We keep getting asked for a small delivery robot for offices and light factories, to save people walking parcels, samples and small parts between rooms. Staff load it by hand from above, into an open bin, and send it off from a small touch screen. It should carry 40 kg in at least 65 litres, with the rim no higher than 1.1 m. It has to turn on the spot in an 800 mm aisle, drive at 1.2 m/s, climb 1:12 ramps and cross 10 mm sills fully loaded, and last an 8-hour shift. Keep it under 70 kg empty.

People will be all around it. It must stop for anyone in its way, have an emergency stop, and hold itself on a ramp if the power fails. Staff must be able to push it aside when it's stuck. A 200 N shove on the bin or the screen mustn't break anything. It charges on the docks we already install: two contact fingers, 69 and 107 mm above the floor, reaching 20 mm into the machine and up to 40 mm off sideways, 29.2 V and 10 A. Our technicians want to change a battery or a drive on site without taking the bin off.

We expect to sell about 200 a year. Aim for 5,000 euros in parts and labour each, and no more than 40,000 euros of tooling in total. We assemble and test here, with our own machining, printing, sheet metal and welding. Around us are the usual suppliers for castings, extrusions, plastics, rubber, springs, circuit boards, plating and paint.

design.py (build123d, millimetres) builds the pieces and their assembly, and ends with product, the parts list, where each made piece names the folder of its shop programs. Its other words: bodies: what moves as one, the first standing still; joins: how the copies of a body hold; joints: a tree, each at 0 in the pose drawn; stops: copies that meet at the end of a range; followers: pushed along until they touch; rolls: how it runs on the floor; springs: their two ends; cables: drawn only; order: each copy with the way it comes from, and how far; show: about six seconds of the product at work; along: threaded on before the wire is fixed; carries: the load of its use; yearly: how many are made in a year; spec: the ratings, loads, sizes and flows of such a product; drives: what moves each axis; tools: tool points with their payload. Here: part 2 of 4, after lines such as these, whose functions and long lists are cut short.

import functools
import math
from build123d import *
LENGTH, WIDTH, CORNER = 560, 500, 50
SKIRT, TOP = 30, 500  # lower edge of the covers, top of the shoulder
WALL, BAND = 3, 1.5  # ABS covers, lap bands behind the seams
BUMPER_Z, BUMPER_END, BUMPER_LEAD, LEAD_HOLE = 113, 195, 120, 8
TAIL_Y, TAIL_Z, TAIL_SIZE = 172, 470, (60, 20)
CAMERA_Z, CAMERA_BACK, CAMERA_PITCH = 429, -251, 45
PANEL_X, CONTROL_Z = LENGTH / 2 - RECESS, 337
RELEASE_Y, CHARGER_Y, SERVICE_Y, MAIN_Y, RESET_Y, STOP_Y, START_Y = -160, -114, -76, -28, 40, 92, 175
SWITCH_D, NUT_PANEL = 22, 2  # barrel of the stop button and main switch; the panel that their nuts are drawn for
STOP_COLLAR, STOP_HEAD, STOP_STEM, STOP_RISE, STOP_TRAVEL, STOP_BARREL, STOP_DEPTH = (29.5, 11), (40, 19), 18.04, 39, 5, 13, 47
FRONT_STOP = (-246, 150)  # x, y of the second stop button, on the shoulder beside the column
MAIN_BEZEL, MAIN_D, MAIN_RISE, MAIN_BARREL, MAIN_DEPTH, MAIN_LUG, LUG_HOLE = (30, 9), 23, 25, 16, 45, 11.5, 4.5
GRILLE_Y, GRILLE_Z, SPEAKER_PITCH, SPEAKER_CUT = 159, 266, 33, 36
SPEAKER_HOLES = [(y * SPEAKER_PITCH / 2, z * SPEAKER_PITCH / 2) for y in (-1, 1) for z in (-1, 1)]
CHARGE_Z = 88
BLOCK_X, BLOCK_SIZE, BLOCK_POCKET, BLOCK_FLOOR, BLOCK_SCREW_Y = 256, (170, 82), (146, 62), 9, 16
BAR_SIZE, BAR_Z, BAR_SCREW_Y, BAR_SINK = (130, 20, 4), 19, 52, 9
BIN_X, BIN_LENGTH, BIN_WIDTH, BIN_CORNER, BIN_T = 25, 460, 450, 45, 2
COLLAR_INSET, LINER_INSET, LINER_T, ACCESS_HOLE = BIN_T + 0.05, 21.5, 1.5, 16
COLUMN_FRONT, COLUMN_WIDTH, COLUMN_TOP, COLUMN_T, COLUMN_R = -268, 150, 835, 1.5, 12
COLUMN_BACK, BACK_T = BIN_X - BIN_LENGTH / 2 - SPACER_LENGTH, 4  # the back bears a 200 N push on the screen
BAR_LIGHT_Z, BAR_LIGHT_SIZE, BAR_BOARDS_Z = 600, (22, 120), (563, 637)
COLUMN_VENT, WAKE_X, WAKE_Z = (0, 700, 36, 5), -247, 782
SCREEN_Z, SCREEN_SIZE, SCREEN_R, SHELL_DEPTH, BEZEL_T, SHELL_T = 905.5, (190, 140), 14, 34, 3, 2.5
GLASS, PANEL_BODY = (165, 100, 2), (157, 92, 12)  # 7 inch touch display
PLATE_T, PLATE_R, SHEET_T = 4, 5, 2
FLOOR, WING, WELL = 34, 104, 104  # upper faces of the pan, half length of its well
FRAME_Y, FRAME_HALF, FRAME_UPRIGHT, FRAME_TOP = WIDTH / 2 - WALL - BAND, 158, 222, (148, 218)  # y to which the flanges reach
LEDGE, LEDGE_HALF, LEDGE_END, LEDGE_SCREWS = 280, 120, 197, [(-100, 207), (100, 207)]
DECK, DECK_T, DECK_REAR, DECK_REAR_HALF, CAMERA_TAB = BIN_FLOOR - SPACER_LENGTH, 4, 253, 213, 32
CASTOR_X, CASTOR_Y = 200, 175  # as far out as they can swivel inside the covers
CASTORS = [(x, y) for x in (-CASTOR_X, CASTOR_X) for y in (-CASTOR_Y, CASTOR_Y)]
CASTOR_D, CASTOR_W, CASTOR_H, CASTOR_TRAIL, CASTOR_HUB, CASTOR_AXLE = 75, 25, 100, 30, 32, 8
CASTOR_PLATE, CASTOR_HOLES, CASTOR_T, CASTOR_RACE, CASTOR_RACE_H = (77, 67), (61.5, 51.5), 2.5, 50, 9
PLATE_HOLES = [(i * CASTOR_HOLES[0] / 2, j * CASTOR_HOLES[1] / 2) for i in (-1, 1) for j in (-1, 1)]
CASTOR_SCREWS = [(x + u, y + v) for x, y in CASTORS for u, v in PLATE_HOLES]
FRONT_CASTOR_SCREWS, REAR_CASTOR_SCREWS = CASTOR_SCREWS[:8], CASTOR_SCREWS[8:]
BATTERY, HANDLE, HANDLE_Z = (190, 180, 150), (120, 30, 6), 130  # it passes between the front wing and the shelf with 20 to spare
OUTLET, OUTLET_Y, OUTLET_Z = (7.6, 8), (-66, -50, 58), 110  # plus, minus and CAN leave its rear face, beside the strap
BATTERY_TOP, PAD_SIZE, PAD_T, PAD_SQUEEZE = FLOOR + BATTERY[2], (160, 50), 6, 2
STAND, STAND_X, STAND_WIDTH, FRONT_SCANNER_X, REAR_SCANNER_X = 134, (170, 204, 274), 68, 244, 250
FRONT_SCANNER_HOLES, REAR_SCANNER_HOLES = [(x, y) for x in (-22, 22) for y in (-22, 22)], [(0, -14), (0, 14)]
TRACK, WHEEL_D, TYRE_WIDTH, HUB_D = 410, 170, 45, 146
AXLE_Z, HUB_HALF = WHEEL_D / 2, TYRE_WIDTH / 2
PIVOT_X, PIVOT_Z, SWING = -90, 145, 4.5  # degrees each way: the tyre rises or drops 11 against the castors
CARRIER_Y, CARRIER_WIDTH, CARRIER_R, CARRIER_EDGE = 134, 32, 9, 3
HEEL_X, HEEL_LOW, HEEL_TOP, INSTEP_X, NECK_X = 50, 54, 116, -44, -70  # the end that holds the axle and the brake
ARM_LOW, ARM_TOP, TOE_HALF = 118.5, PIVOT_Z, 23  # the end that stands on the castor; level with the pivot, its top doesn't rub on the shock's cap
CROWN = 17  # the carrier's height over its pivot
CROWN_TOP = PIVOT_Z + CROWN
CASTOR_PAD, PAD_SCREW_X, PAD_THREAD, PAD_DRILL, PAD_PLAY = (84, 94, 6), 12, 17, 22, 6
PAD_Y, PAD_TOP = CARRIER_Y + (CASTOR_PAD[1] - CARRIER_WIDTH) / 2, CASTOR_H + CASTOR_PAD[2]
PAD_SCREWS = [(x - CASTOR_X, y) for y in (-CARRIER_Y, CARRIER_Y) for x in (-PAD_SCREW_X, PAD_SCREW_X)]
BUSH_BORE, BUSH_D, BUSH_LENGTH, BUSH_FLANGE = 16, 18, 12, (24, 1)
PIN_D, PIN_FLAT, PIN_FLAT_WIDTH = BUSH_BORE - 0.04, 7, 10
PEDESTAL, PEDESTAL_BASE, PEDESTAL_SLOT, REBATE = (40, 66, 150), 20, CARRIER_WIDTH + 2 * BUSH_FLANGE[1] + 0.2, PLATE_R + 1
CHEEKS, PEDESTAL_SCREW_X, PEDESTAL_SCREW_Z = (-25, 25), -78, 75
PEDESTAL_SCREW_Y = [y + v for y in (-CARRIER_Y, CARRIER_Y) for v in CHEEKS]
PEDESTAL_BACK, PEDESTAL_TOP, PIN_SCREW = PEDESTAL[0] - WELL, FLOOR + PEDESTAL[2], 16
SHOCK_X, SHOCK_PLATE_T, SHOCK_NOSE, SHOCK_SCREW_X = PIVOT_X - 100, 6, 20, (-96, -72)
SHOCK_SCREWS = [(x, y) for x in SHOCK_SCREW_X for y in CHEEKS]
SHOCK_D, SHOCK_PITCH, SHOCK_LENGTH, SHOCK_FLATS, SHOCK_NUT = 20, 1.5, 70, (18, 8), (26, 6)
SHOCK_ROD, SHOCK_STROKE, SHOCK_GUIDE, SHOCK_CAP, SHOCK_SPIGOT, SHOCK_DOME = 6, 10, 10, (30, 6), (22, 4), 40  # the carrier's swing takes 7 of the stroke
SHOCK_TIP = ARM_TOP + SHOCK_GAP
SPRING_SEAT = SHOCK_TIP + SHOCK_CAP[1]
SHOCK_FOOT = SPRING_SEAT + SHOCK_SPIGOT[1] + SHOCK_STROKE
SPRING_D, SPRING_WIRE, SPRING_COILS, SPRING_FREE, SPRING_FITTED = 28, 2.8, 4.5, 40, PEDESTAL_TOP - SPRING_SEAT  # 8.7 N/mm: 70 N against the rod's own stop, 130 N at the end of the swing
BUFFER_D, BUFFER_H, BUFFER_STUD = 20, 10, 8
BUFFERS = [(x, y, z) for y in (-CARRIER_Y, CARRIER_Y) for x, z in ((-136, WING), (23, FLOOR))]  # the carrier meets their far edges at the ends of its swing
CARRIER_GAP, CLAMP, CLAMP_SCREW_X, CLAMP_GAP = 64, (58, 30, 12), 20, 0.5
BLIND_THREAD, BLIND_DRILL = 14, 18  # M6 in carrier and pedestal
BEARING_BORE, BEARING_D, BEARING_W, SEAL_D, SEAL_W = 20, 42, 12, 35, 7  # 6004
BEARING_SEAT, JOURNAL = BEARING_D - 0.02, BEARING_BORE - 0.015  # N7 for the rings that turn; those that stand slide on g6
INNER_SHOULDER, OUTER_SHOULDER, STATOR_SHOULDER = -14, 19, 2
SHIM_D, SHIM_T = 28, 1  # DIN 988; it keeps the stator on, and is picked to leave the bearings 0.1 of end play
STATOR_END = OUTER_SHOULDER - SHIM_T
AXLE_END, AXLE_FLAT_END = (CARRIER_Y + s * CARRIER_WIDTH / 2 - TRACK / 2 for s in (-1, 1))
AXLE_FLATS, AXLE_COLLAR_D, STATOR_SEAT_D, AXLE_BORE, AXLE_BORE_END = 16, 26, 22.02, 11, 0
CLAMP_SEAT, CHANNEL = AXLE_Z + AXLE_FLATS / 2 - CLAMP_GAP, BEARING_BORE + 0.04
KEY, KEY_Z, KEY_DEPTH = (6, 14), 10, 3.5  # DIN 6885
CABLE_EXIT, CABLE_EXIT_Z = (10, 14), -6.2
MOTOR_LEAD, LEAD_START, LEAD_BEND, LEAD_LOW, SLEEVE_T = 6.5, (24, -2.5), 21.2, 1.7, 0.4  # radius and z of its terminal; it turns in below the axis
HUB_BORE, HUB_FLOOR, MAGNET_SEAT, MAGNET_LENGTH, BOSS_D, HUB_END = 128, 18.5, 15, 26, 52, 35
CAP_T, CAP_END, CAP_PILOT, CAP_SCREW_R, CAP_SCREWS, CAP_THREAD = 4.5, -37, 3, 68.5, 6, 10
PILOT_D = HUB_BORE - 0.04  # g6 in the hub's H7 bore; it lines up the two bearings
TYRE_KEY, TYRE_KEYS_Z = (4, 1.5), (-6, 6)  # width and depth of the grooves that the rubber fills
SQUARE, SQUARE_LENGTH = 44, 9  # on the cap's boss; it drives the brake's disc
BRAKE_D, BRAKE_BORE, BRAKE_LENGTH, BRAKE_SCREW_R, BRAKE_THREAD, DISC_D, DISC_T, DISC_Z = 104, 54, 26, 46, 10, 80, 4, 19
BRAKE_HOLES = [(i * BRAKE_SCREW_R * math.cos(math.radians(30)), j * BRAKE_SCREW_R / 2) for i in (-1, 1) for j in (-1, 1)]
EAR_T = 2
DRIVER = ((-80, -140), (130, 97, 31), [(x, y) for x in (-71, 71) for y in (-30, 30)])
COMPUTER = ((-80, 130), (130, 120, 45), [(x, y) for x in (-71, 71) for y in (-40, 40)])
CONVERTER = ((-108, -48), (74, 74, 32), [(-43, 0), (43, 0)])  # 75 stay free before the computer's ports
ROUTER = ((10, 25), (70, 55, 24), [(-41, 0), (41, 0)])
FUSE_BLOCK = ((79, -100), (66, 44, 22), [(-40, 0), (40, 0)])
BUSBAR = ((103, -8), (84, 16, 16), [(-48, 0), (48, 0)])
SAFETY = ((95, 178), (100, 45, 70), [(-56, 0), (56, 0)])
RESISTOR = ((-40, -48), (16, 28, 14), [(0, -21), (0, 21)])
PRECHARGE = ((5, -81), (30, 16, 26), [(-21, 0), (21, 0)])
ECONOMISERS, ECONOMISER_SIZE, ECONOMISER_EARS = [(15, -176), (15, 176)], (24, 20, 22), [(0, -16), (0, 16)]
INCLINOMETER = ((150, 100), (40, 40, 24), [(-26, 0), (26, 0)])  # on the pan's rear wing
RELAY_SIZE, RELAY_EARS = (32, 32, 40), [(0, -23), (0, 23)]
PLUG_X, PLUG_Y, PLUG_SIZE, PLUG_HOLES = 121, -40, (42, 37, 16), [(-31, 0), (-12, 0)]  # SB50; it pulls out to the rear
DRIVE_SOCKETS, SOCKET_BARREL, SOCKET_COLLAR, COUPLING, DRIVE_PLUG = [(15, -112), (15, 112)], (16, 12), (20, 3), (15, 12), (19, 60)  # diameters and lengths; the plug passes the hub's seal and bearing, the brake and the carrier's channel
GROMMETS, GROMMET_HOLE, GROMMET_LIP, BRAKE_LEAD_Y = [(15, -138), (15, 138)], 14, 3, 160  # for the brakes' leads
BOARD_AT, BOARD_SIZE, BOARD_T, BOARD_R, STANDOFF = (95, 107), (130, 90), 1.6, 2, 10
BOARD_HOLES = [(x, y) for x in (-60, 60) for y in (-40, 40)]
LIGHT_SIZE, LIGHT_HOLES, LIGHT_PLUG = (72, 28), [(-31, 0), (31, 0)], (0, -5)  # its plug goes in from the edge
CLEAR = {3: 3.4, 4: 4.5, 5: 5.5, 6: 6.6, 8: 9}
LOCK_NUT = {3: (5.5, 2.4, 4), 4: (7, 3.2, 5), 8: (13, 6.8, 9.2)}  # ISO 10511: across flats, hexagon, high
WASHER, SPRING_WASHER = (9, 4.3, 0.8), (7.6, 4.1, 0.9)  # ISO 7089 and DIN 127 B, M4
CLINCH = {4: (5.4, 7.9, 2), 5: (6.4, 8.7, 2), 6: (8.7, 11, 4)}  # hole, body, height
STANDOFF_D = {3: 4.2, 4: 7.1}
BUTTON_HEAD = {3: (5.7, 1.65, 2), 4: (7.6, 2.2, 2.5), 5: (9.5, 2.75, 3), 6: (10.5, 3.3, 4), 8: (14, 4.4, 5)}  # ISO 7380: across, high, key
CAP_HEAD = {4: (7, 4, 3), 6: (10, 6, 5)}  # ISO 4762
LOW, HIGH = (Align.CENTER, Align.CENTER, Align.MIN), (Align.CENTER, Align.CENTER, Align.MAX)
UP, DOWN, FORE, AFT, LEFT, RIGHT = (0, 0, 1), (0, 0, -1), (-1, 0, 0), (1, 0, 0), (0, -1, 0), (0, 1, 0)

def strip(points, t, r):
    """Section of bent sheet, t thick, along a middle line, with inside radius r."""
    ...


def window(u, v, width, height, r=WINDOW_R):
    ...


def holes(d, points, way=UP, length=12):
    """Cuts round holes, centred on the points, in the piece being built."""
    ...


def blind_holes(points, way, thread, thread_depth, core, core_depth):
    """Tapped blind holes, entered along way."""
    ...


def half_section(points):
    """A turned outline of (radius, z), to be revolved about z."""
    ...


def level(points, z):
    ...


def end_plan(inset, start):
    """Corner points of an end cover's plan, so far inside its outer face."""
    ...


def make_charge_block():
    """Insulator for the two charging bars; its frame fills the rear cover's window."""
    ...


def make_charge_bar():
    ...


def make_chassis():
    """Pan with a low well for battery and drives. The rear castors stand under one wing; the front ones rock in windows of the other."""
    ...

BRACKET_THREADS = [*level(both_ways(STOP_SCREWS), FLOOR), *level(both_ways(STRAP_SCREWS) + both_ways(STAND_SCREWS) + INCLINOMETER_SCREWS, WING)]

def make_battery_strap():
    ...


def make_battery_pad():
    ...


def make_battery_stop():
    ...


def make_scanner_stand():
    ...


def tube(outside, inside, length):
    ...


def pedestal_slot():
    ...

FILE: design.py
def make_pedestal():
    """Fork for a carrier's pivot. Both seat on the floor and the front wall of the well, which sets the wheels parallel."""
    corner = (Align.MIN, Align.CENTER, Align.MIN)
    with BuildPart() as pedestal:
        with Locations((-WELL, 0, FLOOR)):
            Box(*PEDESTAL, align=corner)
            Box(REBATE, PEDESTAL[1], REBATE, align=corner, mode=Mode.SUBTRACT)  # clears the pan's bend
        extrude(pedestal_slot(), amount=WELL, both=True, mode=Mode.SUBTRACT)
        holes(BUSH_BORE, [(PIVOT_X, 0, PIVOT_Z)], RIGHT, PEDESTAL[1])
        chamfer(pedestal.edges().filter_by(GeomType.CIRCLE).sort_by(Axis.Y)[-1], 0.5)
        holes(6, [(PEDESTAL_BACK, y, PIVOT_Z) for y in CHEEKS], FORE, 2 * (PEDESTAL_BACK - PIVOT_X))
        blind_holes(level(SHOCK_SCREWS, PEDESTAL_TOP), DOWN, 6, BLIND_THREAD, 5, BLIND_DRILL)
        blind_holes([(PEDESTAL_SCREW_X, y, FLOOR) for y in CHEEKS], UP, 6, BLIND_THREAD, 5, BLIND_DRILL)
        blind_holes([(-WELL, y, PEDESTAL_SCREW_Z) for y in CHEEKS], AFT, 6, BLIND_THREAD, 5, BLIND_DRILL)
    return pedestal.part


def make_pivot_pin():
    """A set screw in each cheek bears on one of its flats."""
    with BuildPart() as pin:
        Cylinder(PIN_D / 2, PEDESTAL[1])
        chamfer(pin.edges().filter_by(GeomType.CIRCLE), 1)
        with Locations(*[(0, -PIN_FLAT, z) for z in CHEEKS]):
            Box(PIN_D, PIN_D, PIN_FLAT_WIDTH, align=(Align.CENTER, Align.MAX, Align.CENTER), mode=Mode.SUBTRACT)
    return pin.part


def carrier_side():
    toe_front, toe_rear = -CASTOR_X - TOE_HALF, -CASTOR_X + TOE_HALF
    hollows = [(INSTEP_X, HEEL_TOP), (-WELL - CROWN, ARM_TOP), (toe_rear, ARM_LOW), (-WELL, ARM_LOW)]
    with BuildSketch(Plane.XZ) as side:
        Polygon((HEEL_X, HEEL_LOW), (HEEL_X, HEEL_TOP), hollows[0], (NECK_X, CROWN_TOP), (-WELL, CROWN_TOP), hollows[1],
                (toe_front, ARM_TOP), (toe_front, PAD_TOP), (toe_rear, PAD_TOP), *hollows[2:], (INSTEP_X, HEEL_LOW), align=None)
        corners = side.vertices()
        fillet([v for v in corners if (v.X, v.Y) in hollows], CARRIER_R)
        fillet([v for v in side.vertices() if any(v.distance_to(c) < 0.01 for c in corners)], CARRIER_EDGE)
    return side.sketch


def make_carrier():
    """Rocker, the same on both sides: the axle lies on its flat in the channel, and the castor's pad is screwed under the toe."""
    with BuildPart() as carrier:
        extrude(carrier_side(), amount=CARRIER_WIDTH / 2, both=True)
        holes(BUSH_D, [(PIVOT_X, 0, PIVOT_Z)], RIGHT, CARRIER_WIDTH)
        chamfer(carrier.edges(Select.LAST).filter_by(GeomType.CIRCLE), 0.8)
        holes(CLEAR[4], [(x, 0, AXLE_Z + z) for x, z in BRAKE_HOLES], RIGHT, CARRIER_WIDTH)
        for width, floor in ((CARRIER_GAP, CLAMP_SEAT), (CHANNEL, AXLE_Z - AXLE_FLATS / 2)):
            with Locations((0, 0, floor)):
                Box(width, CARRIER_WIDTH, HEEL_TOP, align=LOW, mode=Mode.SUBTRACT)
        blind_holes([(x, 0, CLAMP_SEAT) for x in (-CLAMP_SCREW_X, CLAMP_SCREW_X)], DOWN, 6, BLIND_THREAD, 5, BLIND_DRILL)
        blind_holes([(x - CASTOR_X, 0, PAD_TOP) for x in (-PAD_SCREW_X, PAD_SCREW_X)], UP, 8, PAD_THREAD, 6.8, PAD_DRILL)
    return carrier.part


def make_castor_pad():
    """Reaches out from the carrier's toe over a front castor, whose axis is its origin."""
    with BuildPart() as pad:
        extrude(window(0, PAD_Y - CASTOR_Y, *CASTOR_PAD[:2]), amount=CASTOR_PAD[2])
        holes(CLEAR[8], level([*PLATE_HOLES, *[(x, CARRIER_Y - CASTOR_Y) for x in (-PAD_SCREW_X, PAD_SCREW_X)]], 0))
    return pad.part


def make_shock_plate():
    """Ties a pedestal's cheeks together, and holds the shock absorber over the carrier's arm."""
    half = [(PEDESTAL_BACK, PEDESTAL[1] / 2), (-WELL, PEDESTAL[1] / 2), (SHOCK_X - SHOCK_NOSE, SHOCK_NOSE)]
    with BuildPart() as plate:
        with BuildSketch() as outline:
            Polygon(*half, *[(x, -y) for x, y in half[::-1]], align=None)
            fillet(outline.vertices().group_by(Axis.X)[0], 15)
            fillet(outline.vertices().group_by(Axis.X)[-1], 4)
        extrude(amount=SHOCK_PLATE_T)
        holes(CLEAR[6], level(SHOCK_SCREWS, 0), length=2 * SHOCK_PLATE_T)
        holes(SHOCK_D, [(SHOCK_X, 0, 0)], length=2 * SHOCK_PLATE_T)  # M20 x 1.5
    return plate.part


def make_shock_spring():
    """Seated under the plate round the shock's body, and on the spigot of its cap."""
    return tube(SPRING_D, SPRING_D - 2 * SPRING_WIRE, SPRING_FITTED)


def make_axle_clamp():
    with BuildPart() as clamp:
        Box(*CLAMP, align=LOW)
        holes(CLEAR[6], [(x, 0, 0) for x in (-CLAMP_SCREW_X, CLAMP_SCREW_X)], length=2 * CLAMP[2])
    return clamp.part


AXLE_OUTLINE = [(JOURNAL / 2 - 0.5, AXLE_END), (JOURNAL / 2, AXLE_END + 0.5),
                (JOURNAL / 2, INNER_SHOULDER), (AXLE_COLLAR_D / 2, INNER_SHOULDER), (AXLE_COLLAR_D / 2, STATOR_SHOULDER), (STATOR_SEAT_D / 2, STATOR_SHOULDER),
                (STATOR_SEAT_D / 2, STATOR_END - 0.3), (STATOR_SEAT_D / 2 - 0.3, STATOR_END), (JOURNAL / 2, STATOR_END),
                (JOURNAL / 2, OUTER_SHOULDER + BEARING_W - 0.5), (JOURNAL / 2 - 0.5, OUTER_SHOULDER + BEARING_W)]


def slot(z, size, y):
    """A round-ended slot along the axle, seen from -y."""
    with BuildSketch(Plane.XZ.offset(y)) as outline:
        with Locations((0, z)):
            SlotOverall(size[1], size[0], rotation=90)
    return outline.sketch


def make_axle():
    with BuildPart() as axle:
        bore = [(0, AXLE_BORE_END), (AXLE_BORE / 2, AXLE_BORE_END - 2), (AXLE_BORE / 2, AXLE_END)]  # the cable's way
        revolve(half_section([*bore, *AXLE_OUTLINE, (0, AXLE_OUTLINE[-1][1])]), Axis.Z)
        extrude(slot(CABLE_EXIT_Z, CABLE_EXIT, 0), amount=AXLE_COLLAR_D, dir=LEFT, mode=Mode.SUBTRACT)
        extrude(slot(KEY_Z, KEY, STATOR_SEAT_D / 2 - KEY_DEPTH), amount=10, dir=LEFT, mode=Mode.SUBTRACT)
        with Locations(*[(0, s * (AXLE_FLATS / 2 + 5), AXLE_END) for s in (-1, 1)]):
            Box(30, 10, CARRIER_WIDTH, align=LOW, mode=Mode.SUBTRACT)
    return axle.part


HUB_INSIDE = [(HUB_BORE / 2 + 0.5, -HUB_HALF), (HUB_BORE / 2, 0.5 - HUB_HALF), (HUB_BORE / 2, MAGNET_SEAT), (HUB_BORE / 2 - 3, MAGNET_SEAT), (HUB_BORE / 2 - 3, HUB_FLOOR),
              (BEARING_SEAT / 2 + 0.5, HUB_FLOOR), (BEARING_SEAT / 2, HUB_FLOOR + 0.5), (BEARING_SEAT / 2, OUTER_SHOULDER + BEARING_W), (18, OUTER_SHOULDER + BEARING_W), (18, HUB_END - 2.5)]
HUB_OUTSIDE = [(BOSS_D / 2 - 1, HUB_END), (BOSS_D / 2, HUB_END - 1), (BOSS_D / 2, HUB_HALF), (HUB_D / 2, HUB_HALF), (HUB_D / 2, -HUB_HALF)]
CAP_HOLES = [(CAP_SCREW_R * math.cos(k * math.tau / CAP_SCREWS), CAP_SCREW_R * math.sin(k * math.tau / CAP_SCREWS)) for k in range(CAP_SCREWS)]
JACKING_HOLES = [(0, -CAP_SCREW_R), (0, CAP_SCREW_R)]  # two M4 screws in them push the cap off


def tyre_keys():
    with BuildPart() as keys:
        with Locations(*[(0, 0, z) for z in TYRE_KEYS_Z]):
            Cylinder(HUB_D / 2, TYRE_KEY[0])
            Cylinder(HUB_D / 2 - TYRE_KEY[1], TYRE_KEY[0], mode=Mode.SUBTRACT)
    return keys.part


def make_hub():
    with BuildPart() as hub:
        revolve(half_section([*HUB_INSIDE, (0, HUB_INSIDE[-1][1]), (0, HUB_END), *HUB_OUTSIDE]), Axis.Z)
        add(tyre_keys(), mode=Mode.SUBTRACT)
        blind_holes(level(CAP_HOLES, -HUB_HALF), UP, 4, CAP_THREAD, 3.3, CAP_THREAD + 2)
    return hub.part


CAP_BORE = [(BEARING_SEAT / 2 + 0.5, INNER_SHOULDER), (BEARING_SEAT / 2, INNER_SHOULDER - 0.5), (BEARING_SEAT / 2, INNER_SHOULDER - BEARING_W), (SEAL_D / 2, INNER_SHOULDER - BEARING_W), (SEAL_D / 2, CAP_END + 0.5), (SEAL_D / 2 + 0.5, CAP_END)]
CAP_INNER = [(BOSS_D / 2 - 0.5, INNER_SHOULDER), (BOSS_D / 2, INNER_SHOULDER - 0.5), (BOSS_D / 2, CAP_PILOT - HUB_HALF), (PILOT_D / 2 - 0.5, CAP_PILOT - HUB_HALF),
             (PILOT_D / 2, CAP_PILOT - HUB_HALF - 0.5), (PILOT_D / 2, -HUB_HALF), (HUB_D / 2, -HUB_HALF)]
CAP_OUTER = [(BOSS_D / 2 - 1, CAP_END), (BOSS_D / 2, CAP_END + 1), (BOSS_D / 2, -HUB_HALF - CAP_T), (HUB_D / 2 - 0.5, -HUB_HALF - CAP_T), (HUB_D / 2, 0.5 - HUB_HALF - CAP_T)]


def make_hub_cap():
    with BuildPart() as cap:
        revolve(half_section([*CAP_BORE, *CAP_OUTER, *CAP_INNER[::-1]]), Axis.Z)
        with BuildSketch(Plane.XY.offset(CAP_END)):
            Circle(BOSS_D)
            Rectangle(SQUARE, SQUARE, mode=Mode.SUBTRACT)
        extrude(amount=SQUARE_LENGTH, mode=Mode.SUBTRACT)
        holes(CLEAR[4], level(CAP_HOLES, -HUB_HALF))
        holes(4, level(JACKING_HOLES, -HUB_HALF))
    return cap.part


def make_tyre():
    """Vulcanised on the hub, and keyed in its grooves."""
    with BuildPart() as tyre:
        Cylinder(WHEEL_D / 2, TYRE_WIDTH)
        fillet(tyre.edges().filter_by(GeomType.CIRCLE), 7)
        Cylinder(HUB_D / 2, TYRE_WIDTH, mode=Mode.SUBTRACT)
        add(tyre_keys())
    return tyre.part


# ================================================================ boards

def board(size, points):
    with BuildPart() as part:
        extrude(window(0, 0, *size, BOARD_R), amount=BOARD_T)
        holes(3.2, level(points, 0))
    return part.part


def make_interface_board():
    return board(BOARD_SIZE, BOARD_HOLES)


def make_light_board():
    return board(LIGHT_SIZE, LIGHT_HOLES)


# ================================================================ bought units

def make_stator():
    """27 wound teeth on an aluminium spider, with Hall sensors and a terminal block."""
    with BuildPart() as stator:
        revolve(half_section([(11, STATOR_SHOULDER + 0.5), (11.5, STATOR_SHOULDER), (18, STATOR_SHOULDER), (18, 6), (37, 6), (37, -10), (41, -10), (41, -13), (54, -13), (54, -10), (57.5, -10),
                              (57.5, 14), (54, 14), (54, 17), (41, 17), (41, 14), (37, 14), (37, 11), (18, 11), (18, STATOR_END), (11, STATOR_END)]), Axis.Z)
        with PolarLocations(52, 27):
            Box(18, 2, 40, mode=Mode.SUBTRACT)
        with Locations((0, -STATOR_SEAT_D / 2, 0)):
            Box(KEY[0], 5.6, 40, mode=Mode.SUBTRACT)
        with Locations((0, -29, 0)):
            Box(16, 10, 14)
    return stator.part


def make_magnet_ring():
    with BuildPart() as ring:
        add(tube(HUB_BORE - 0.04, 122, MAGNET_LENGTH))
        chamfer(ring.edges().filter_by(GeomType.CIRCLE).group_by(SortBy.RADIUS)[-1], 0.5)
        with PolarLocations(59.7, 30):
            Box(3, 10.5, MAGNET_LENGTH, align=LOW)
    return ring.part


def ring_with_broken_bore(outside, inside, length):
    with BuildPart() as ring:
        add(tube(outside, inside, length))
        chamfer(ring.edges().filter_by(GeomType.CIRCLE).group_by(SortBy.RADIUS)[0], 0.5)
    return ring.part


def make_encoder_ring():
    return ring_with_broken_bore(62, BOSS_D + 0.04, 5.5)


def make_encoder_reader():
    with BuildPart() as reader:
        with Locations((0, 28, 6)):
            Box(14, 10, 5 - INNER_SHOULDER + 0.3, align=HIGH)
    return reader.part


def make_inner_ring():
    return ring_with_broken_bore(27, BEARING_BORE, BEARING_W)


def make_outer_ring():
    with BuildPart() as ring:
        add(tube(BEARING_D, 27.1, BEARING_W))
        chamfer(ring.edges().filter_by(GeomType.CIRCLE).group_by(SortBy.RADIUS)[-1], 0.5)
        holes(35, [(0, 0, 0), (0, 0, BEARING_W)], length=0.8)  # the seals lie below the faces
    return ring.part


def make_lead_sleeve():
    """Guards the motor's lead where it turns into the axle."""
    (top, z), r = LEAD_START, LEAD_BEND
    with BuildPart() as sleeve:
        with BuildLine(Plane.YZ) as way:
            Line((-top, z), (LEAD_LOW - r, z))
            CenterArc((LEAD_LOW - r, z - r), r, 0, 90)
        with BuildSketch(Plane((0, -top, z), AFT, RIGHT)):
            Circle(MOTOR_LEAD / 2 + SLEEVE_T)
            Circle(MOTOR_LEAD / 2, mode=Mode.SUBTRACT)
        sweep(path=way.wire())
    return sleeve.part


def make_lead_bush():
    """Shuts the axle's bore round the lead; its wall is squeezed by 12 %."""
    r, plug = MOTOR_LEAD / 2, AXLE_BORE / 2 + 0.3
    with BuildPart() as bush:
        revolve(half_section([(r, -2), (7.5, -2), (7.5, 0), (plug, 0), (plug, 7), (plug - 0.8, 8), (r, 8)]), Axis.Z)
    return bush.part


def make_shaft_seal():
    r, big = BEARING_BORE / 2, SEAL_D / 2
    with BuildPart() as seal:
        revolve(half_section([(big - 0.5, 0), (big, 0.7), (big, SEAL_W), (big - 2, SEAL_W), (big - 2, 2), (r + 2.2, 2), (r + 2.5, 6.5), (r + 1.6, 6.5), (r, 5), (r + 1.4, 2), (r + 1.5, 0)]), Axis.Z)
    return seal.part


def make_key():
    with BuildPart() as key:
        with BuildSketch():
            SlotOverall(KEY[1], KEY[0])
        extrude(amount=KEY[0])
        chamfer(key.faces().sort_by(Axis.Z)[0].edges() + key.faces().sort_by(Axis.Z)[-1].edges(), 0.3)
    return key.part


def make_bush():
    (flange, wall), r, bore = BUSH_FLANGE, BUSH_D / 2, BUSH_BORE / 2
    with BuildPart() as bush:
        revolve(half_section([(bore, wall - 0.5), (bore + 0.5, wall), (flange / 2, wall), (flange / 2, 0), (r, 0), (r, wall + 0.6 - BUSH_LENGTH), (r - 0.2, wall - BUSH_LENGTH), (bore, wall - BUSH_LENGTH)]), Axis.Z)
    return bush.part


def make_stop_buffer():
    with BuildPart() as buffer:
        Cylinder(BUFFER_D / 2, BUFFER_H, align=LOW)
        Cylinder(3, BUFFER_STUD, align=HIGH)
    return buffer.part


def make_shock_body():
    with BuildPart() as body:
        Cylinder(SHOCK_D / 2, SHOCK_LENGTH, align=LOW)
        chamfer(body.edges().filter_by(GeomType.CIRCLE), 0.8)
        with Locations(*[(s * (SHOCK_FLATS[0] + SHOCK_D) / 2, 0, SHOCK_LENGTH) for s in (-1, 1)]):
            Box(SHOCK_D, SHOCK_D, SHOCK_FLATS[1], align=HIGH, mode=Mode.SUBTRACT)
        Cylinder(SHOCK_ROD / 2 + 0.05, SHOCK_GUIDE + SHOCK_STROKE + 1, align=LOW, mode=Mode.SUBTRACT)
    return body.part


def make_shock_rod():
    """The rod with its domed cap, which is the spring's lower seat; the dome's tip is its origin."""
    rim, seat, spigot, top = SHOCK_CAP[0] / 2, SHOCK_CAP[1], SHOCK_SPIGOT[0] / 2, SHOCK_CAP[1] + SHOCK_SPIGOT[1]
    edge = (rim, SHOCK_DOME - math.sqrt(SHOCK_DOME ** 2 - rim ** 2))
    with BuildPart() as rod:
        with BuildSketch(Plane.XZ):
            with BuildLine():
                RadiusArc((0, 0), edge, -SHOCK_DOME)
                Polyline(edge, (rim, seat), (spigot, seat), (spigot, top - 1), (spigot - 1, top), (0, top), (0, 0))
            make_face()
        revolve(axis=Axis.Z)
        with Locations((0, 0, top)):
            Cylinder(SHOCK_ROD / 2, SHOCK_STROKE + SHOCK_GUIDE, align=LOW)
    return rod.part


def make_brake_body():
    """Coil, sprung armature and cover plate, standing open round the disc."""
    bore, room, low, high = BRAKE_BORE / 2, DISC_D / 2 + 0.5, DISC_Z - 0.1, DISC_Z + DISC_T + 0.1
    with BuildPart() as body:
        revolve(half_section([(bore, 0), (BRAKE_D / 2, 0), (BRAKE_D / 2, BRAKE_LENGTH), (bore, BRAKE_LENGTH), (bore, high), (room, high), (room, low), (bore, low)]), Axis.Z)
        holes(4, level(BRAKE_HOLES, 0), length=2 * BRAKE_THREAD)
    return body.part


def make_brake_disc():
    with BuildPart() as disc:
        with BuildSketch(Plane.XY.offset(DISC_Z)):
            Circle(DISC_D / 2)
            RectangleRounded(SQUARE + 0.1, SQUARE + 0.1, 6, mode=Mode.SUBTRACT)
        extrude(amount=DISC_T)
        chamfer(disc.faces().sort_by(Axis.Z)[-1].inner_wires()[0].edges(), 0.8)
    return disc.part


def make_castor_plate():
    floor = 2 * CASTOR_T + CASTOR_RACE_H
    with BuildPart() as plate:
        Box(*CASTOR_PLATE, CASTOR_T, align=HIGH)
        fillet(plate.edges().filter_by(Axis.Z), 2.5 * CASTOR_T)
        with GridLocations(*CASTOR_HOLES, 2, 2):
            Hole(4.1)
        with Locations((0, 0, -CASTOR_T)):  # upper ball race
            Cone(0.36 * CASTOR_RACE, 0.46 * CASTOR_RACE, 0.45 * CASTOR_RACE_H, rotation=(180, 0, 0), align=LOW)
        with Locations((0, 0, -floor / 2 - 0.2)):  # king pin, riveted under the fork
            Cylinder(CASTOR_AXLE / 2 + 1, floor + 0.4 - CASTOR_T)
        with Locations((0, 0, -floor - 0.2)):
            Cone(0.8 * CASTOR_AXLE + 1, 0.6 * CASTOR_AXLE, 0.3 * CASTOR_AXLE, rotation=(180, 0, 0), align=LOW)
        Cylinder(0.8 * CASTOR_AXLE, CASTOR_T, mode=Mode.SUBTRACT)
    return plate.part


def castor_axle(y=0):
    return Location((-CASTOR_TRAIL, y, CASTOR_D / 2 - CASTOR_H), (90, 0, 0))


def make_castor_fork():
    top = -CASTOR_T - CASTOR_RACE_H
    with BuildPart() as fork:
        with BuildSketch(Plane.YZ):  # bent sheet: a crown and two legs
            with Locations((0, top - CASTOR_H)):
                RectangleRounded(CASTOR_HUB + 2 * CASTOR_T, 2 * CASTOR_H, 2.5 * CASTOR_T)
                RectangleRounded(CASTOR_HUB, 2 * CASTOR_H - 2 * CASTOR_T, 1.5 * CASTOR_T, mode=Mode.SUBTRACT)
        extrude(amount=2 * CASTOR_D, both=True)
        with BuildSketch(Plane.XZ):
            with Locations((-CASTOR_TRAIL, CASTOR_D / 2 - CASTOR_H)):
                Circle(1.3 * CASTOR_AXLE)
            with Locations((0, top - CASTOR_RACE_H / 2)):
                Rectangle(CASTOR_RACE, CASTOR_RACE_H)
            make_hull()
        extrude(amount=CASTOR_D, both=True, mode=Mode.INTERSECT)
        with Locations((0, 0, top)):  # lower ball race
            Cone(CASTOR_RACE / 2, 0.46 * CASTOR_RACE, 0.5 * CASTOR_RACE_H, align=LOW)
            Cylinder(CASTOR_AXLE / 2 + 1.1, 3 * CASTOR_RACE_H, mode=Mode.SUBTRACT)
        with Locations(castor_axle()):
            Cylinder(CASTOR_AXLE / 2, CASTOR_HUB + 2 * CASTOR_T + 1.6 * CASTOR_AXLE)
        for side in (-1, 1):  # bolt head and nut
            with BuildSketch(Plane(castor_axle(side * (CASTOR_HUB / 2 + CASTOR_T)).position, AFT, (0, side, 0))):
                RegularPolygon(0.8 * CASTOR_AXLE, 6, major_radius=False)
            extrude(amount=0.65 * CASTOR_AXLE)
    return fork.part


def make_castor_wheel():
    with BuildPart() as wheel:
        with Locations(castor_axle()):
            Cylinder(CASTOR_D / 2, CASTOR_W)
        fillet(wheel.edges().filter_by(GeomType.CIRCLE), 0.16 * CASTOR_W)
        with Locations(castor_axle(-CASTOR_W / 2), castor_axle(CASTOR_W / 2)):
            Cylinder(0.38 * CASTOR_D, 0.06 * CASTOR_W, mode=Mode.SUBTRACT)
            Cylinder(0.33 * CASTOR_D, 0.6 * CASTOR_W, mode=Mode.SUBTRACT)
        with Locations(castor_axle()):
            Cylinder(0.9 * CASTOR_AXLE + 2, CASTOR_HUB - 0.4)
            Cylinder(CASTOR_AXLE / 2 + 0.1, 2 * CASTOR_HUB, mode=Mode.SUBTRACT)
    return wheel.part


def make_battery():
    with BuildPart() as battery:
        extrude(window(0, 0, *BATTERY[:2], 8), amount=BATTERY[2])
        with Locations(*[Plane((BATTERY[0] / 2, y, OUTLET_Z), z_dir=AFT).location for y in OUTLET_Y]):
            Cylinder(OUTLET[0] / 2, OUTLET[1], align=LOW)
        with BuildSketch(*[Plane((0, way[1] * BATTERY[1] / 2, 0), (-way[1], 0, 0), way) for way in (LEFT, RIGHT)]):  # a handle on each side, folded flat
            with Locations((0, HANDLE_Z)):
                RectangleRounded(*HANDLE[:2], 2 * HANDLE[2])
                RectangleRounded(HANDLE[0] - 2 * HANDLE[2], HANDLE[1] - 2 * HANDLE[2], HANDLE[2], mode=Mode.SUBTRACT)
        extrude(amount=HANDLE[2])
    return battery.part


def plug_tongue(width):
    with BuildPart() as tongue:
        with Locations((0, 0, PLUG_SIZE[2] / 2)):
            Box(12, width - 9, 8)
    return tongue.part


def flat_plug(width):
    with BuildPart() as plug:
        Box(PLUG_SIZE[0], width, PLUG_SIZE[2], align=(Align.MIN, Align.CENTER, Align.MIN))
        fillet(plug.edges().filter_by(Axis.X), 4)
        add(plug_tongue(width))
    return plug.part


def flat_socket(width):
    with BuildPart() as socket:
        Box(PLUG_SIZE[0], width, PLUG_SIZE[2], align=(Align.MAX, Align.CENTER, Align.MIN))
        fillet(socket.edges().filter_by(Axis.X), 4)
        add(plug_tongue(width), mode=Mode.SUBTRACT)
        holes(CLEAR[4], level(PLUG_HOLES, 0), length=40)
    return socket.part


def make_drive_socket():
    with BuildPart() as socket:
        Cylinder(SOCKET_BARREL[0] / 2, SOCKET_BARREL[1], align=HIGH)
        Cylinder(SOCKET_COLLAR[0] / 2, SOCKET_COLLAR[1], align=LOW)
        Cylinder(COUPLING[0] / 2, SOCKET_COLLAR[1] + COUPLING[1], align=LOW)
    return socket.part


def make_drive_plug():
    (d, length), r, mouth = DRIVE_PLUG, COUPLING[0] / 2, SOCKET_COLLAR[1] + 2
    with BuildPart() as plug:
        revolve(half_section([(r, mouth), (d / 2, mouth), (d / 2, 25), (r, 25), (r, length - 15), (5, length), (0, length), (0, SOCKET_COLLAR[1] + COUPLING[1]), (r, SOCKET_COLLAR[1] + COUPLING[1])]), Axis.Z)
    return plug.part


TERMINAL = 6  # height of the terminals on a case

def case(size, ears, terminals=(), fins=0):
    """A cased unit with screw ears, terminal blocks (x, y, length, width) on its top, and cooling fins."""
    with BuildPart() as unit:
        extrude(window(0, 0, *size[:2], 3), amount=size[2])
        if fins:
            with Locations((0, 0, size[2])):
                with GridLocations(0, 6, 1, fins):
                    Box(size[0], 3.5, 8, align=HIGH, mode=Mode.SUBTRACT)
        with Locations(*level(ears, 0)):
            Box(14, 16, EAR_T, align=LOW)
        holes(CLEAR[4], level(ears, 0))
        for x, y, length, width in terminals:
            with Locations((x, y, size[2])):
                Box(length, width, TERMINAL, align=LOW)
    return unit.part


DRIVER_TERMINALS = {"power": (35, -40), "left": (-35, -40), "right": (50, 40), "bus": (5, 40), "logic": (-40, 40)}
COMPUTER_PORTS = {name: (12 * k - 42, 13 + 19 * (k % 2)) for k, name in enumerate(["camera", "display", "supply", "scanner", "speaker", "board", "router"])}  # x and z: two rows, 24 apart in each
ROUTER_PORTS = {name: (18 * k - 27, 12) for k, name in enumerate(["supply", "computer", "scanner", "service"])}
SAFETY_ROWS = {-14: ["driver", "right speed", "left speed", "supply", "relay b", "board", "relay a"], 14: ["right brake", "left brake", "bumper", "scanner", "precharge", "controls", "slope"]}
SAFETY_TERMINALS = {name: (14 * k - 42, y) for y, row in SAFETY_ROWS.items() for k, name in enumerate(row)}
PRECHARGE_TERMINALS, ECONOMISER_TERMINALS = {"out": -10, "coil": 0, "in": 10}, {"out": -6, "in": 6}  # x


def make_motor_driver():
    return case(*DRIVER[1:], [(x, y, 26, 12) for x, y in DRIVER_TERMINALS.values()], fins=10)


def with_ports(unit, ports, fins=0):
    with BuildPart() as part:
        add(case(*unit[1:], fins=fins))
        with Locations(*[(x, -unit[1][1] / 2, z) for x, z in ports.values()]):
            Box(12, 2 * TERMINAL, 9)
    return part.part


def make_computer():
    return with_ports(COMPUTER, COMPUTER_PORTS, fins=18)


def make_router():
    return with_ports(ROUTER, ROUTER_PORTS)


def make_converter():
    return case(*CONVERTER[1:], [(0, -29, 40, 10), (0, 29, 40, 10)], fins=7)


FUSE_TERMINALS = {"feed": (16, 13), "10 A in": (-24, 13), "10 A": (-24, -13), "7.5 A": (-8, -13), "40 A": (8, -13), "15 A": (24, -13)}


def make_fuse_block():
    return case(*FUSE_BLOCK[1:], [(x, y, 11, 14) for x, y in FUSE_TERMINALS.values()])


def make_busbar():
    return case(*BUSBAR[1:], [(x, 0, 10, 10) for x in (-32, -16, 0, 16, 32)])


def make_relay():
    return case(RELAY_SIZE, RELAY_EARS, [(-9, 6, 9, 16), (9, 6, 9, 16), (0, -11, 18, 7)])


def make_safety_controller():
    return case(*SAFETY[1:], [(x, y, 12, 10) for x, y in SAFETY_TERMINALS.values()])


def make_precharge_resistor():
    return case(*RESISTOR[1:], [(0, y, 4, 4) for y in (-10, 10)])


def make_precharge_relay():
    return case(*PRECHARGE[1:], [(x, 0, 7, 10) for x in PRECHARGE_TERMINALS.values()])


def make_brake_economiser():
    return case(ECONOMISER_SIZE, ECONOMISER_EARS, [(x, 0, 8, 12) for x in ECONOMISER_TERMINALS.values()])


def make_inclinometer():
    return case(*INCLINOMETER[1:], [(0, 0, 12, 12)])


def make_grommet():
    with BuildPart() as grommet:
        r, bore, rim = (GROMMET_HOLE / 2 + k * GROMMET_LIP for k in (0, -1, 1))
        revolve(half_section([(bore, 2.2), (rim, 2.2), (rim, 0), (r, 0), (r, -SHEET_T), (rim, -SHEET_T), (rim, -4.2), (bore, -4.2)]), Axis.Z)
    return grommet.part


def make_hole_plug():
    """Six fingers snap behind the liner."""
    r = ACCESS_HOLE / 2 - 0.05
    with BuildPart() as plug:
        revolve(half_section([(0, 1.5), (r + 1, 1.5), (r + 2, 0), (r, 0), (r, -LINER_T), (r + 0.4, -LINER_T - 0.4), (r - 0.5, -9), (r - 1.2, -9), (r - 1.2, 0), (0, 0)]), Axis.Z)
        with PolarLocations(r, 6):
            Box(4, 1.8, 9, align=HIGH, mode=Mode.SUBTRACT)
    return plug.part


HEX_M = 3  # thread, major diameter
HEX_L = 10  # length
HEX_AF = 5.5  # width across flats
HEX_DEPTH = 5.0  # thread depth from each end; half of L where it runs right through


def make_hex_standoff():
    up = (Align.CENTER, Align.CENTER, Align.MIN)
    with BuildPart() as standoff:
        Cylinder(0.59 * HEX_AF, HEX_L, align=up)
        chamfer(standoff.edges().filter_by(GeomType.CIRCLE), 0.08 * HEX_AF)  # turned ends, which cut the hexagon's corners
        with BuildSketch():
            RegularPolygon(HEX_AF / 2, 6, major_radius=False, rotation=30)
        extrude(amount=HEX_L, mode=Mode.INTERSECT)
        with Locations((0, 0, 0), (0, 0, HEX_L - HEX_DEPTH)):
            Cylinder(HEX_M / 2, HEX_DEPTH, align=up, mode=Mode.SUBTRACT)  # threads, at their major diameter
    return standoff.part


def scanner(base, head_d, head_height, points):
    with BuildPart() as unit:
        extrude(window(0, 0, *base[:2], 5), amount=base[2])
        with Locations((0, 0, base[2])):
            Cone(head_d / 2, head_d / 2 - 2, head_height, align=LOW)
        fillet(unit.edges().group_by(Axis.Z)[-1], 3)
        holes(3, level(points, 0))
    return unit.part


def make_front_scanner():
    return scanner((60, 60, 35), 56, 51, FRONT_SCANNER_HOLES)


def make_rear_scanner():
    return scanner((40, 40, 20), 36, 34, REAR_SCANNER_HOLES)


def make_depth_camera():
    with BuildPart() as camera:
        extrude(window(0, 0, 25, 90, 10), amount=25)
        holes(9, [(0, y, 25) for y in (-30, -12, 18, 32)], length=1.6)
        holes(3, [(0, s * CAMERA_PITCH / 2, 0) for s in (-1, 1)])
    return camera.part


def make_display():
    with BuildPart() as display:
        extrude(window(0, 0, *GLASS[:2], 3), amount=GLASS[2])
        Box(*PANEL_BODY, align=HIGH)
    return display.part


def make_bumper():
    with BuildPart() as bumper:
        extrude(strip(end_plan(-3.5, BUMPER_END), 7, CORNER), amount=10, both=True)
    return bumper.part


def make_speaker():
    with BuildPart() as speaker:
        extrude(window(0, 0, 40, 40, 3), amount=-2.5)
        revolve(half_section([(0, -5), (16, 0), (18, 0), (18, -3), (11, -10), (15, -10), (15, -20), (0, -20)]), Axis.Z)
        revolve(half_section([(0, 0), (0, -5), (16, 0)]), Axis.Z, mode=Mode.SUBTRACT)
        holes(3.2, level(SPEAKER_HOLES, 0))
    return speaker.part


def panel_part(d, head_d, head_height, depth, socket=0):
    """A button or socket whose threaded barrel goes through a panel at z = 0."""
    with BuildPart() as part:
        Cylinder(head_d / 2, head_height, align=LOW)
        chamfer(part.edges().group_by(Axis.Z)[-1], 0.8)
        Cylinder(d / 2, depth, align=HIGH)
        if socket:
            holes(socket, [(0, 0, head_height)])
    return part.part


def panel_nut(d, flats):
    with BuildPart() as nut:
        with BuildSketch(Plane.XY.offset(-NUT_PANEL)):
            RegularPolygon(flats / 2, 6, major_radius=False)
            Circle(d / 2 + 0.04, mode=Mode.SUBTRACT)
        extrude(amount=-3)
    return nut.part


def ring_nut(outside, height, grip_circle, grip):
    with BuildPart() as nut:
        with Locations((0, 0, -NUT_PANEL)):
            Cylinder(outside / 2, height, align=HIGH)
            Cylinder(SWITCH_D / 2, height, align=HIGH, mode=Mode.SUBTRACT)
            with PolarLocations(grip_circle / 2, 12):
                Cylinder(grip / 2, height, align=HIGH, mode=Mode.SUBTRACT)
    return nut.part


def button_body(barrel, head, head_height, cap, travel, thread, depth, tabs, tab):
    with BuildPart() as body:
        Cylinder(head / 2, head_height, align=LOW)
        chamfer(body.edges().sort_by(Axis.Z)[-1], 0.8)
        Cylinder(barrel / 2, thread, align=HIGH)
        Cylinder(barrel / 2 - 1, depth, align=HIGH)
        with Locations(*[(x, 0, -depth) for x in tabs]):
            Box(0.5, *tab, align=HIGH)
        holes(1.2, [(x, 0, 2 - depth - tab[1]) for x in tabs], AFT, 1)
        with Locations((0, 0, head_height - 2.6 - travel)):
            Cylinder(cap / 2 + 0.1, 9, align=LOW, mode=Mode.SUBTRACT)
    return body.part


def button_cap(size):
    with BuildPart() as cap:
        with Locations((0, 0, size["head_height"] - 2.5)):
            Cylinder(size["cap"] / 2, 2.8, align=LOW)
        fillet(cap.edges().sort_by(Axis.Z)[-1], 0.25)
    return cap.part


def make_stop_body():
    with BuildPart() as body:
        Cylinder(STOP_COLLAR[0] / 2, STOP_COLLAR[1], align=LOW)
        fillet(body.edges().group_by(Axis.Z)[-1], 1.2)
        Cylinder(SWITCH_D / 2, STOP_BARREL, align=HIGH)
        holes(STOP_STEM + 0.3, [(0, 0, STOP_COLLAR[1])], length=2 * STOP_TRAVEL + 2)
    return body.part


def make_stop_head():
    r = 0.19 * STOP_HEAD[0]
    with BuildPart() as head:
        with Locations((0, 0, STOP_RISE)):
            Cylinder(STOP_HEAD[0] / 2, STOP_HEAD[1], align=HIGH)
        fillet(head.edges().group_by(Axis.Z)[-1], STOP_HEAD[1] / 2)
        fillet(head.edges().group_by(Axis.Z)[0], 1.5)
        with Locations((0, 0, STOP_COLLAR[1] - 0.8)):
            Cylinder(STOP_STEM / 2, STOP_RISE - STOP_COLLAR[1] - 2, align=LOW)
        with BuildSketch(Plane.XY.offset(STOP_RISE)):  # arrows that show the way to turn
            for a in (0, 120, 240):
                SlotArc(CenterArc((0, 0), r, a, 60), 1.4)
                with Locations(Rot(0, 0, a) * Pos(r, 0)):
                    RegularPolygon(2.8, 3, rotation=30)
        extrude(amount=-0.7, mode=Mode.SUBTRACT)
    return head.part


def make_stop_contacts():
    with BuildPart() as contacts:
        extrude(Plane.XY.offset(-STOP_BARREL) * window(0, 0, STOP_COLLAR[0], STOP_COLLAR[0], 2), amount=-6)
        with Locations((0, 0, -STOP_DEPTH)):
            with GridLocations(10, 0, 2, 1):
                Box(9.7, 38, STOP_DEPTH - STOP_BARREL - 6, align=LOW)
        with GridLocations(10, 38, 2, 2), Locations((0, 0, 8 - STOP_DEPTH)):  # wire entries
            Box(4.5, 12, 4.5, mode=Mode.SUBTRACT)
        with GridLocations(10, 28, 2, 2), Locations((0, 0, 1 - STOP_DEPTH)):  # sunk terminal screws
            Cylinder(3.25, 4, mode=Mode.SUBTRACT)
            Cylinder(2.75, 2.4, align=LOW)
            Box(5.5, 1, 1.6, mode=Mode.SUBTRACT)
    return contacts.part


def make_main_switch_head():
    with BuildPart() as head:
        Cylinder(MAIN_BEZEL[0] / 2, MAIN_BEZEL[1], align=LOW)
        chamfer(head.edges().group_by(Axis.Z)[-1], 1.5)
        Cylinder(SWITCH_D / 2, MAIN_BARREL, align=HIGH)
        with Locations((0, MAIN_LUG, 0)):
            Box(3, 2.4, 1.6, align=HIGH)
        with Locations((0, 0, 2)):
            Cylinder(MAIN_D / 2 + 0.15, MAIN_BEZEL[1], align=LOW, mode=Mode.SUBTRACT)
        holes(16, [(0, 0, -9)], length=14)
    return head.part


def make_main_switch_handle():
    with BuildPart() as handle:
        with Locations((0, 0, 2)):
            Cylinder(MAIN_D / 2, MAIN_BEZEL[1] - 1.5, align=LOW)
        extrude(Plane.XY.offset(MAIN_BEZEL[1] + 0.3) * window(0, 0.5, 8, 27, 3.5), amount=MAIN_RISE - MAIN_BEZEL[1] - 0.3, taper=3)
        fillet(handle.edges().group_by(Axis.Z)[-1], 0.8)
        with Locations((0, 8, MAIN_RISE)):  # pointer
            Box(1.6, 9, 1, mode=Mode.SUBTRACT)
    return handle.part.rotate(Axis.Z, 45)


def make_main_switch_contacts():
    with BuildPart() as block:
        with Locations((0, 0, -MAIN_BARREL)):  # carrier, clamped on the barrel
            Box(30, 34, 8)
            Cylinder(SWITCH_D / 2 + 0.05, 4, align=LOW, mode=Mode.SUBTRACT)
        with Locations((0, 0, -MAIN_DEPTH)):
            Box(9.8, 40, MAIN_DEPTH - MAIN_BARREL - 4, align=LOW)
        with GridLocations(0, 30, 1, 2), Locations((0, 0, 2 - MAIN_DEPTH)):  # sunk terminal screws
            Cylinder(3.3, 4, mode=Mode.SUBTRACT)
            Cylinder(2.9, 2, align=LOW)
            Box(5, 0.8, 1.2, mode=Mode.SUBTRACT)
        with GridLocations(0, 40, 1, 2), Locations((0, 0, 8 - MAIN_DEPTH)):  # wire entries
            Box(5, 8, 4, mode=Mode.SUBTRACT)
    return block.part


def make_ring_terminal():
    with BuildPart() as terminal:
        add(tube(9, 4.3, 0.8))
        with Locations((8, 0, 0)):
            Box(10, 5, 0.8, align=LOW)
        with Locations((14, 0, 3)):
            Cylinder(3, 10, rotation=(0, 90, 0))
    return terminal.part


def button_screw(d, length):
    across, high, key = BUTTON_HEAD[d]
    with BuildPart() as screw:
        with BuildSketch(Plane.XZ):
            with BuildLine():
                Polyline((0.2 * across, high), (0, high), (0, -length), (0.4 * d, -length), (d / 2, 0.1 * d - length), (d / 2, 0), (across / 2, 0), (across / 2, 0.15 * high))
                RadiusArc((across / 2, 0.15 * high), (0.2 * across, high), -0.6 * across)
            make_face()
        revolve(axis=Axis.Z)
        with BuildSketch(Plane.XY.offset(high)):
            RegularPolygon(key / 2, 6, major_radius=False)
        extrude(amount=-0.6 * high, mode=Mode.SUBTRACT)
    return screw.part


def cap_screw(d, length):
    across, high, key = CAP_HEAD[d]
    with BuildPart() as screw:
        Cylinder(across / 2, high, align=LOW)
        Cylinder(d / 2, length, align=HIGH)
        with BuildSketch(Plane.XY.offset(high)):
            RegularPolygon(key / 2, 6, major_radius=False)
        extrude(amount=-0.55 * high, mode=Mode.SUBTRACT)
    return screw.part


def make_set_screw():
    with BuildPart() as screw:
        revolve(half_section([(0, 0), (3, 0), (3, 0.6 - PIN_SCREW), (2.4, -PIN_SCREW), (0, -PIN_SCREW)]), Axis.Z)
        with BuildSketch():
            RegularPolygon(1.5, 6, major_radius=False)
        extrude(amount=-6, mode=Mode.SUBTRACT)
    return screw.part


def make_bar_screw():
    with BuildPart() as screw:
        revolve(half_section([(0, 0), (4.48, 0), (2, -2.48), (2, -25), (0, -25)]), Axis.Z)
        with BuildSketch():
            RegularPolygon(1.25, 6, major_radius=False)
        extrude(amount=-1.5, mode=Mode.SUBTRACT)
    return screw.part


def hex_nut(d, flats, height):
    with BuildPart() as nut:
        with BuildSketch():
            RegularPolygon(flats / 2, 6, major_radius=False)
            Circle(d / 2, mode=Mode.SUBTRACT)
        extrude(amount=height)
    return nut.part


def lock_nut(d):
    flats, hexagon, height = LOCK_NUT[d]
    with BuildPart() as nut:
        add(hex_nut(d, flats, hexagon))
        revolve(half_section([(d / 2, hexagon), (0.47 * flats, hexagon), (0.4 * flats, height), (d / 2, height)]), Axis.Z)
    return nut.part


def clinch_nut(d):
    shank, body, height = CLINCH[d]
    with BuildPart() as nut:
        revolve(half_section([(d / 2, -0.9), (shank / 2, -0.9), (shank / 2, 0), (body / 2, 0), (body / 2, height), (d / 2, height)]), Axis.Z)
    return nut.part


def make_insert():
    with BuildPart() as insert:
        revolve(half_section([(1.5, 0), (2, 0), (2, -4), (1.5, -4)]), Axis.Z)
    return insert.part


# ================================================================ places

def facing(point, way):
    """A place whose z points along way; if that is level, its y points up."""
    return Plane(point, Vector(UP).cross(Vector(way)) if way[2] == 0 else AFT, way).location


def row(points, z, way=UP):
    return [facing(p, way) for p in level(points, z)]


SIDES = [Rot(0, 0, 180), Rot(0, 0, 0)]  # left and right; also front and rear
FRONT = SIDES[0]
WHEELS = [side * Pos(0, TRACK / 2, AXLE_Z) * Rot(-90, 0, 0) for side in SIDES]
CARRIERS = [Pos(0, y, 0) for y in (-CARRIER_Y, CARRIER_Y)]
SHOCKS = [(SHOCK_X, y) for y in (-CARRIER_Y, CARRIER_Y)]
BRAKES = [wheel * Pos(0, 0, AXLE_FLAT_END) for wheel in WHEELS]
BEARINGS = [wheel * Pos(0, 0, z) for wheel in WHEELS for z in (INNER_SHOULDER - BEARING_W, OUTER_SHOULDER)]
BRACES = [end * facing((FRAME_HALF, 0, 0), AFT) for end in SIDES]
BLOCK = facing((BLOCK_X, 0, CHARGE_Z), AFT)
GRILLE = facing((LENGTH / 2, GRILLE_Y, GRILLE_Z), AFT)
BIN = Pos(BIN_X, 0, 0)
SCREEN = facing((COLUMN_BACK - BACK_T, 0, SCREEN_Z), FORE)
BEZEL = SCREEN * Pos(0, 0, SHELL_DEPTH)
CAMERA = facing((CAMERA_BACK, 0, CAMERA_Z), FORE)
WAKE = facing((WAKE_X, COLUMN_WIDTH / 2, WAKE_Z), RIGHT)
LIGHTS = [*[facing((DECK_REAR + STANDOFF, y, TAIL_Z), AFT) for y in (-TAIL_Y, TAIL_Y)], *[facing((COLUMN_BACK - STANDOFF, 0, z), FORE) * Rot(0, 0, -90) for z in BAR_BOARDS_Z]]
BOARD_Z = LEDGE + STANDOFF
BIN_FRONT = BIN_X - BIN_LENGTH / 2
FLIP = Rot(180, 0, 0)


def control(y, back=0):
    return facing((PANEL_X - back, y, CONTROL_Z), AFT)


def control_nut(y):
    return control(y, WALL - NUT_PANEL)


STOP_BUTTONS = [control(STOP_Y), facing((*FRONT_STOP, TOP), UP)]  # rear and front


if __name__ == "__main__":
    def each(places, piece):
        return [place * piece for place in places]

    m3x6, m3x8, m4x8, m4x10, m5x8, m6x12, m6x16, m8x20 = (button_screw(*size) for size in ((3, 6), (3, 8), (4, 8), (4, 10), (5, 8), (6, 12), (6, 16), (8, 20)))
    standoff, washer, relay = tube(STANDOFF_D[3], 3, STANDOFF), tube(*WASHER), make_relay()
    assembly = Compound(children=[
        Location() * make_chassis(),  # Chassis-1
        *each(row(CASTORS, CASTOR_H), make_castor_plate()),  # Castor plate
        *each([p * FRONT for p in row(CASTORS, CASTOR_H)], make_castor_fork()),  # Castor fork
        *each([p * FRONT for p in row(CASTORS, CASTOR_H)], make_castor_wheel()),  # Castor wheel
        *each(row(FRONT_CASTOR_SCREWS, PAD_TOP) + row(REAR_CASTOR_SCREWS, WING), m8x20),  # Castor screw
        *each(row(CASTOR_SCREWS, CASTOR_H - CASTOR_T, DOWN), lock_nut(8)),  # Castor nut
        *each(CARRIERS, make_pedestal()),  # Pedestal
        *each([facing((x, y, z), way) for x, z, way in ((PEDESTAL_SCREW_X, FLOOR - PLATE_T, DOWN), (-WELL - PLATE_T, PEDESTAL_SCREW_Z, FORE)) for y in PEDESTAL_SCREW_Y], m6x16),  # Pedestal screw
        *each([c * Pos(PIVOT_X, 0, PIVOT_Z) * Rot(-90, 0, 90) for c in CARRIERS], make_pivot_pin()),  # Pivot pin
        *each(row([(PIVOT_X + PIN_FLAT + PIN_SCREW, y) for y in PEDESTAL_SCREW_Y], PIVOT_Z, AFT), make_set_screw()),  # Pin screw
        *each([Pos(*at) for at in BUFFERS], make_stop_buffer()),  # Stop buffer
        *each(CARRIERS, make_carrier()),  # Carrier
        *each([c * facing((PIVOT_X, way[1] * CARRIER_WIDTH / 2, PIVOT_Z), way) for c in CARRIERS for way in (LEFT, RIGHT)], make_bush()),  # Bush
        *each([p * side for p, side in zip(row(CASTORS, CASTOR_H), SIDES)], make_castor_pad()),  # Castor pad
        *each(row(PAD_SCREWS, CASTOR_H, DOWN), m8x20),  # Pad screw
        *each([c * Pos(0, 0, PEDESTAL_TOP) for c in CARRIERS], make_shock_plate()),  # Shock plate
        *each([c * p for c in CARRIERS for p in row(SHOCK_SCREWS, PEDESTAL_TOP + SHOCK_PLATE_T)], m6x16),  # Shock screw
        *each(row(SHOCKS, SHOCK_FOOT), make_shock_body()),  # Shock body
        *each(row(SHOCKS, SHOCK_TIP), make_shock_rod()),  # Shock rod
        *each(row(SHOCKS, SPRING_SEAT), make_shock_spring()),  # Shock spring
        *each(row(SHOCKS, PEDESTAL_TOP + SHOCK_PLATE_T), hex_nut(SHOCK_D, *SHOCK_NUT)),  # Shock nut
        *each(BRAKES, make_brake_body()),  # Brake body
        *each(BRAKES, make_brake_disc()),  # Brake disc
        *each([b * p for b in BRAKES for p in row(BRAKE_HOLES, -CARRIER_WIDTH, DOWN)], cap_screw(4, 40)),  # Brake screw
        *each([c * Pos(0, 0, CLAMP_SEAT + CLAMP_GAP) for c in CARRIERS], make_axle_clamp()),  # Axle clamp
        *each([c * Pos(x, 0, CLAMP_SEAT + CLAMP_GAP + CLAMP[2]) for c in CARRIERS for x in (-CLAMP_SCREW_X, CLAMP_SCREW_X)], cap_screw(6, 25)),  # Clamp screw
        *each(WHEELS, make_axle()),  # Axle
        *each([w * Plane((0, KEY_DEPTH - STATOR_SEAT_D / 2, KEY_Z), UP, LEFT).location for w in WHEELS], make_key()),  # Stator key
        *each(WHEELS, make_stator()),  # Stator
        *each(WHEELS, make_encoder_reader()),  # Encoder reader
        *each(WHEELS, make_lead_sleeve()),  # Lead sleeve
        *each([w * Pos(0, 0, AXLE_END) for w in WHEELS], make_lead_bush()),  # Lead bush
        *each([w * Pos(0, 0, STATOR_END) for w in WHEELS], tube(SHIM_D, BEARING_BORE + 0.05, SHIM_T)),  # Shim
        *each(BEARINGS, make_inner_ring()),  # Bearing inner ring
        *each(BEARINGS, make_outer_ring()),  # Bearing outer ring
        *each(WHEELS, make_hub()),  # Hub
        *each(WHEELS, make_tyre()),  # Tyre
        *each([w * Pos(0, 0, MAGNET_SEAT - MAGNET_LENGTH) for w in WHEELS], make_magnet_ring()),  # Magnet ring
        *each(WHEELS, make_hub_cap()),  # Hub cap
        *each([w * Pos(0, 0, CAP_END) for w in WHEELS], make_shaft_seal()),  # Shaft seal
        *each([w * Pos(0, 0, CAP_PILOT - HUB_HALF) for w in WHEELS], make_encoder_ring()),  # Encoder ring
        *each([w * p for w in WHEELS for p in row(CAP_HOLES, -HUB_HALF - CAP_T, DOWN)], button_screw(4, 12)),  # Hub screw
        *each(SIDES, make_battery_stop()),  # Battery stop
        Pos(0, 0, FLOOR) * make_battery(),  # Battery-1
        Pos(0, 0, BATTERY_TOP - PAD_SQUEEZE) * make_battery_pad(),  # Battery pad-1
        Location() * make_battery_strap(),  # Battery strap-1
        *each(SIDES, make_scanner_stand()),  # Scanner stand
        Pos(*INCLINOMETER[0], WING) * make_inclinometer(),  # Inclinometer-1
        *each([facing((x, y, z + SHEET_T), UP) for x, y, z in BRACKET_THREADS], button_screw(4, 6)),  # Bracket screw
        FRONT * Pos(FRONT_SCANNER_X, 0, STAND) * make_front_scanner(),  # Front scanner-1
        Pos(REAR_SCANNER_X, 0, STAND) * make_rear_scanner(),  # Rear scanner-1
        *each(row([*[(-FRONT_SCANNER_X + x, y) for x, y in FRONT_SCANNER_HOLES], *[(REAR_SCANNER_X + x, y) for x, y in REAR_SCANNER_HOLES]], STAND - SHEET_T, DOWN), m3x6),  # Scanner screw
        BLOCK * make_charge_block(),  # Charge block-1
        *each([BLOCK * Pos(0, z, BLOCK_FLOOR) for z in (-BAR_Z, BAR_Z)], make_charge_bar()),  # Charge bar
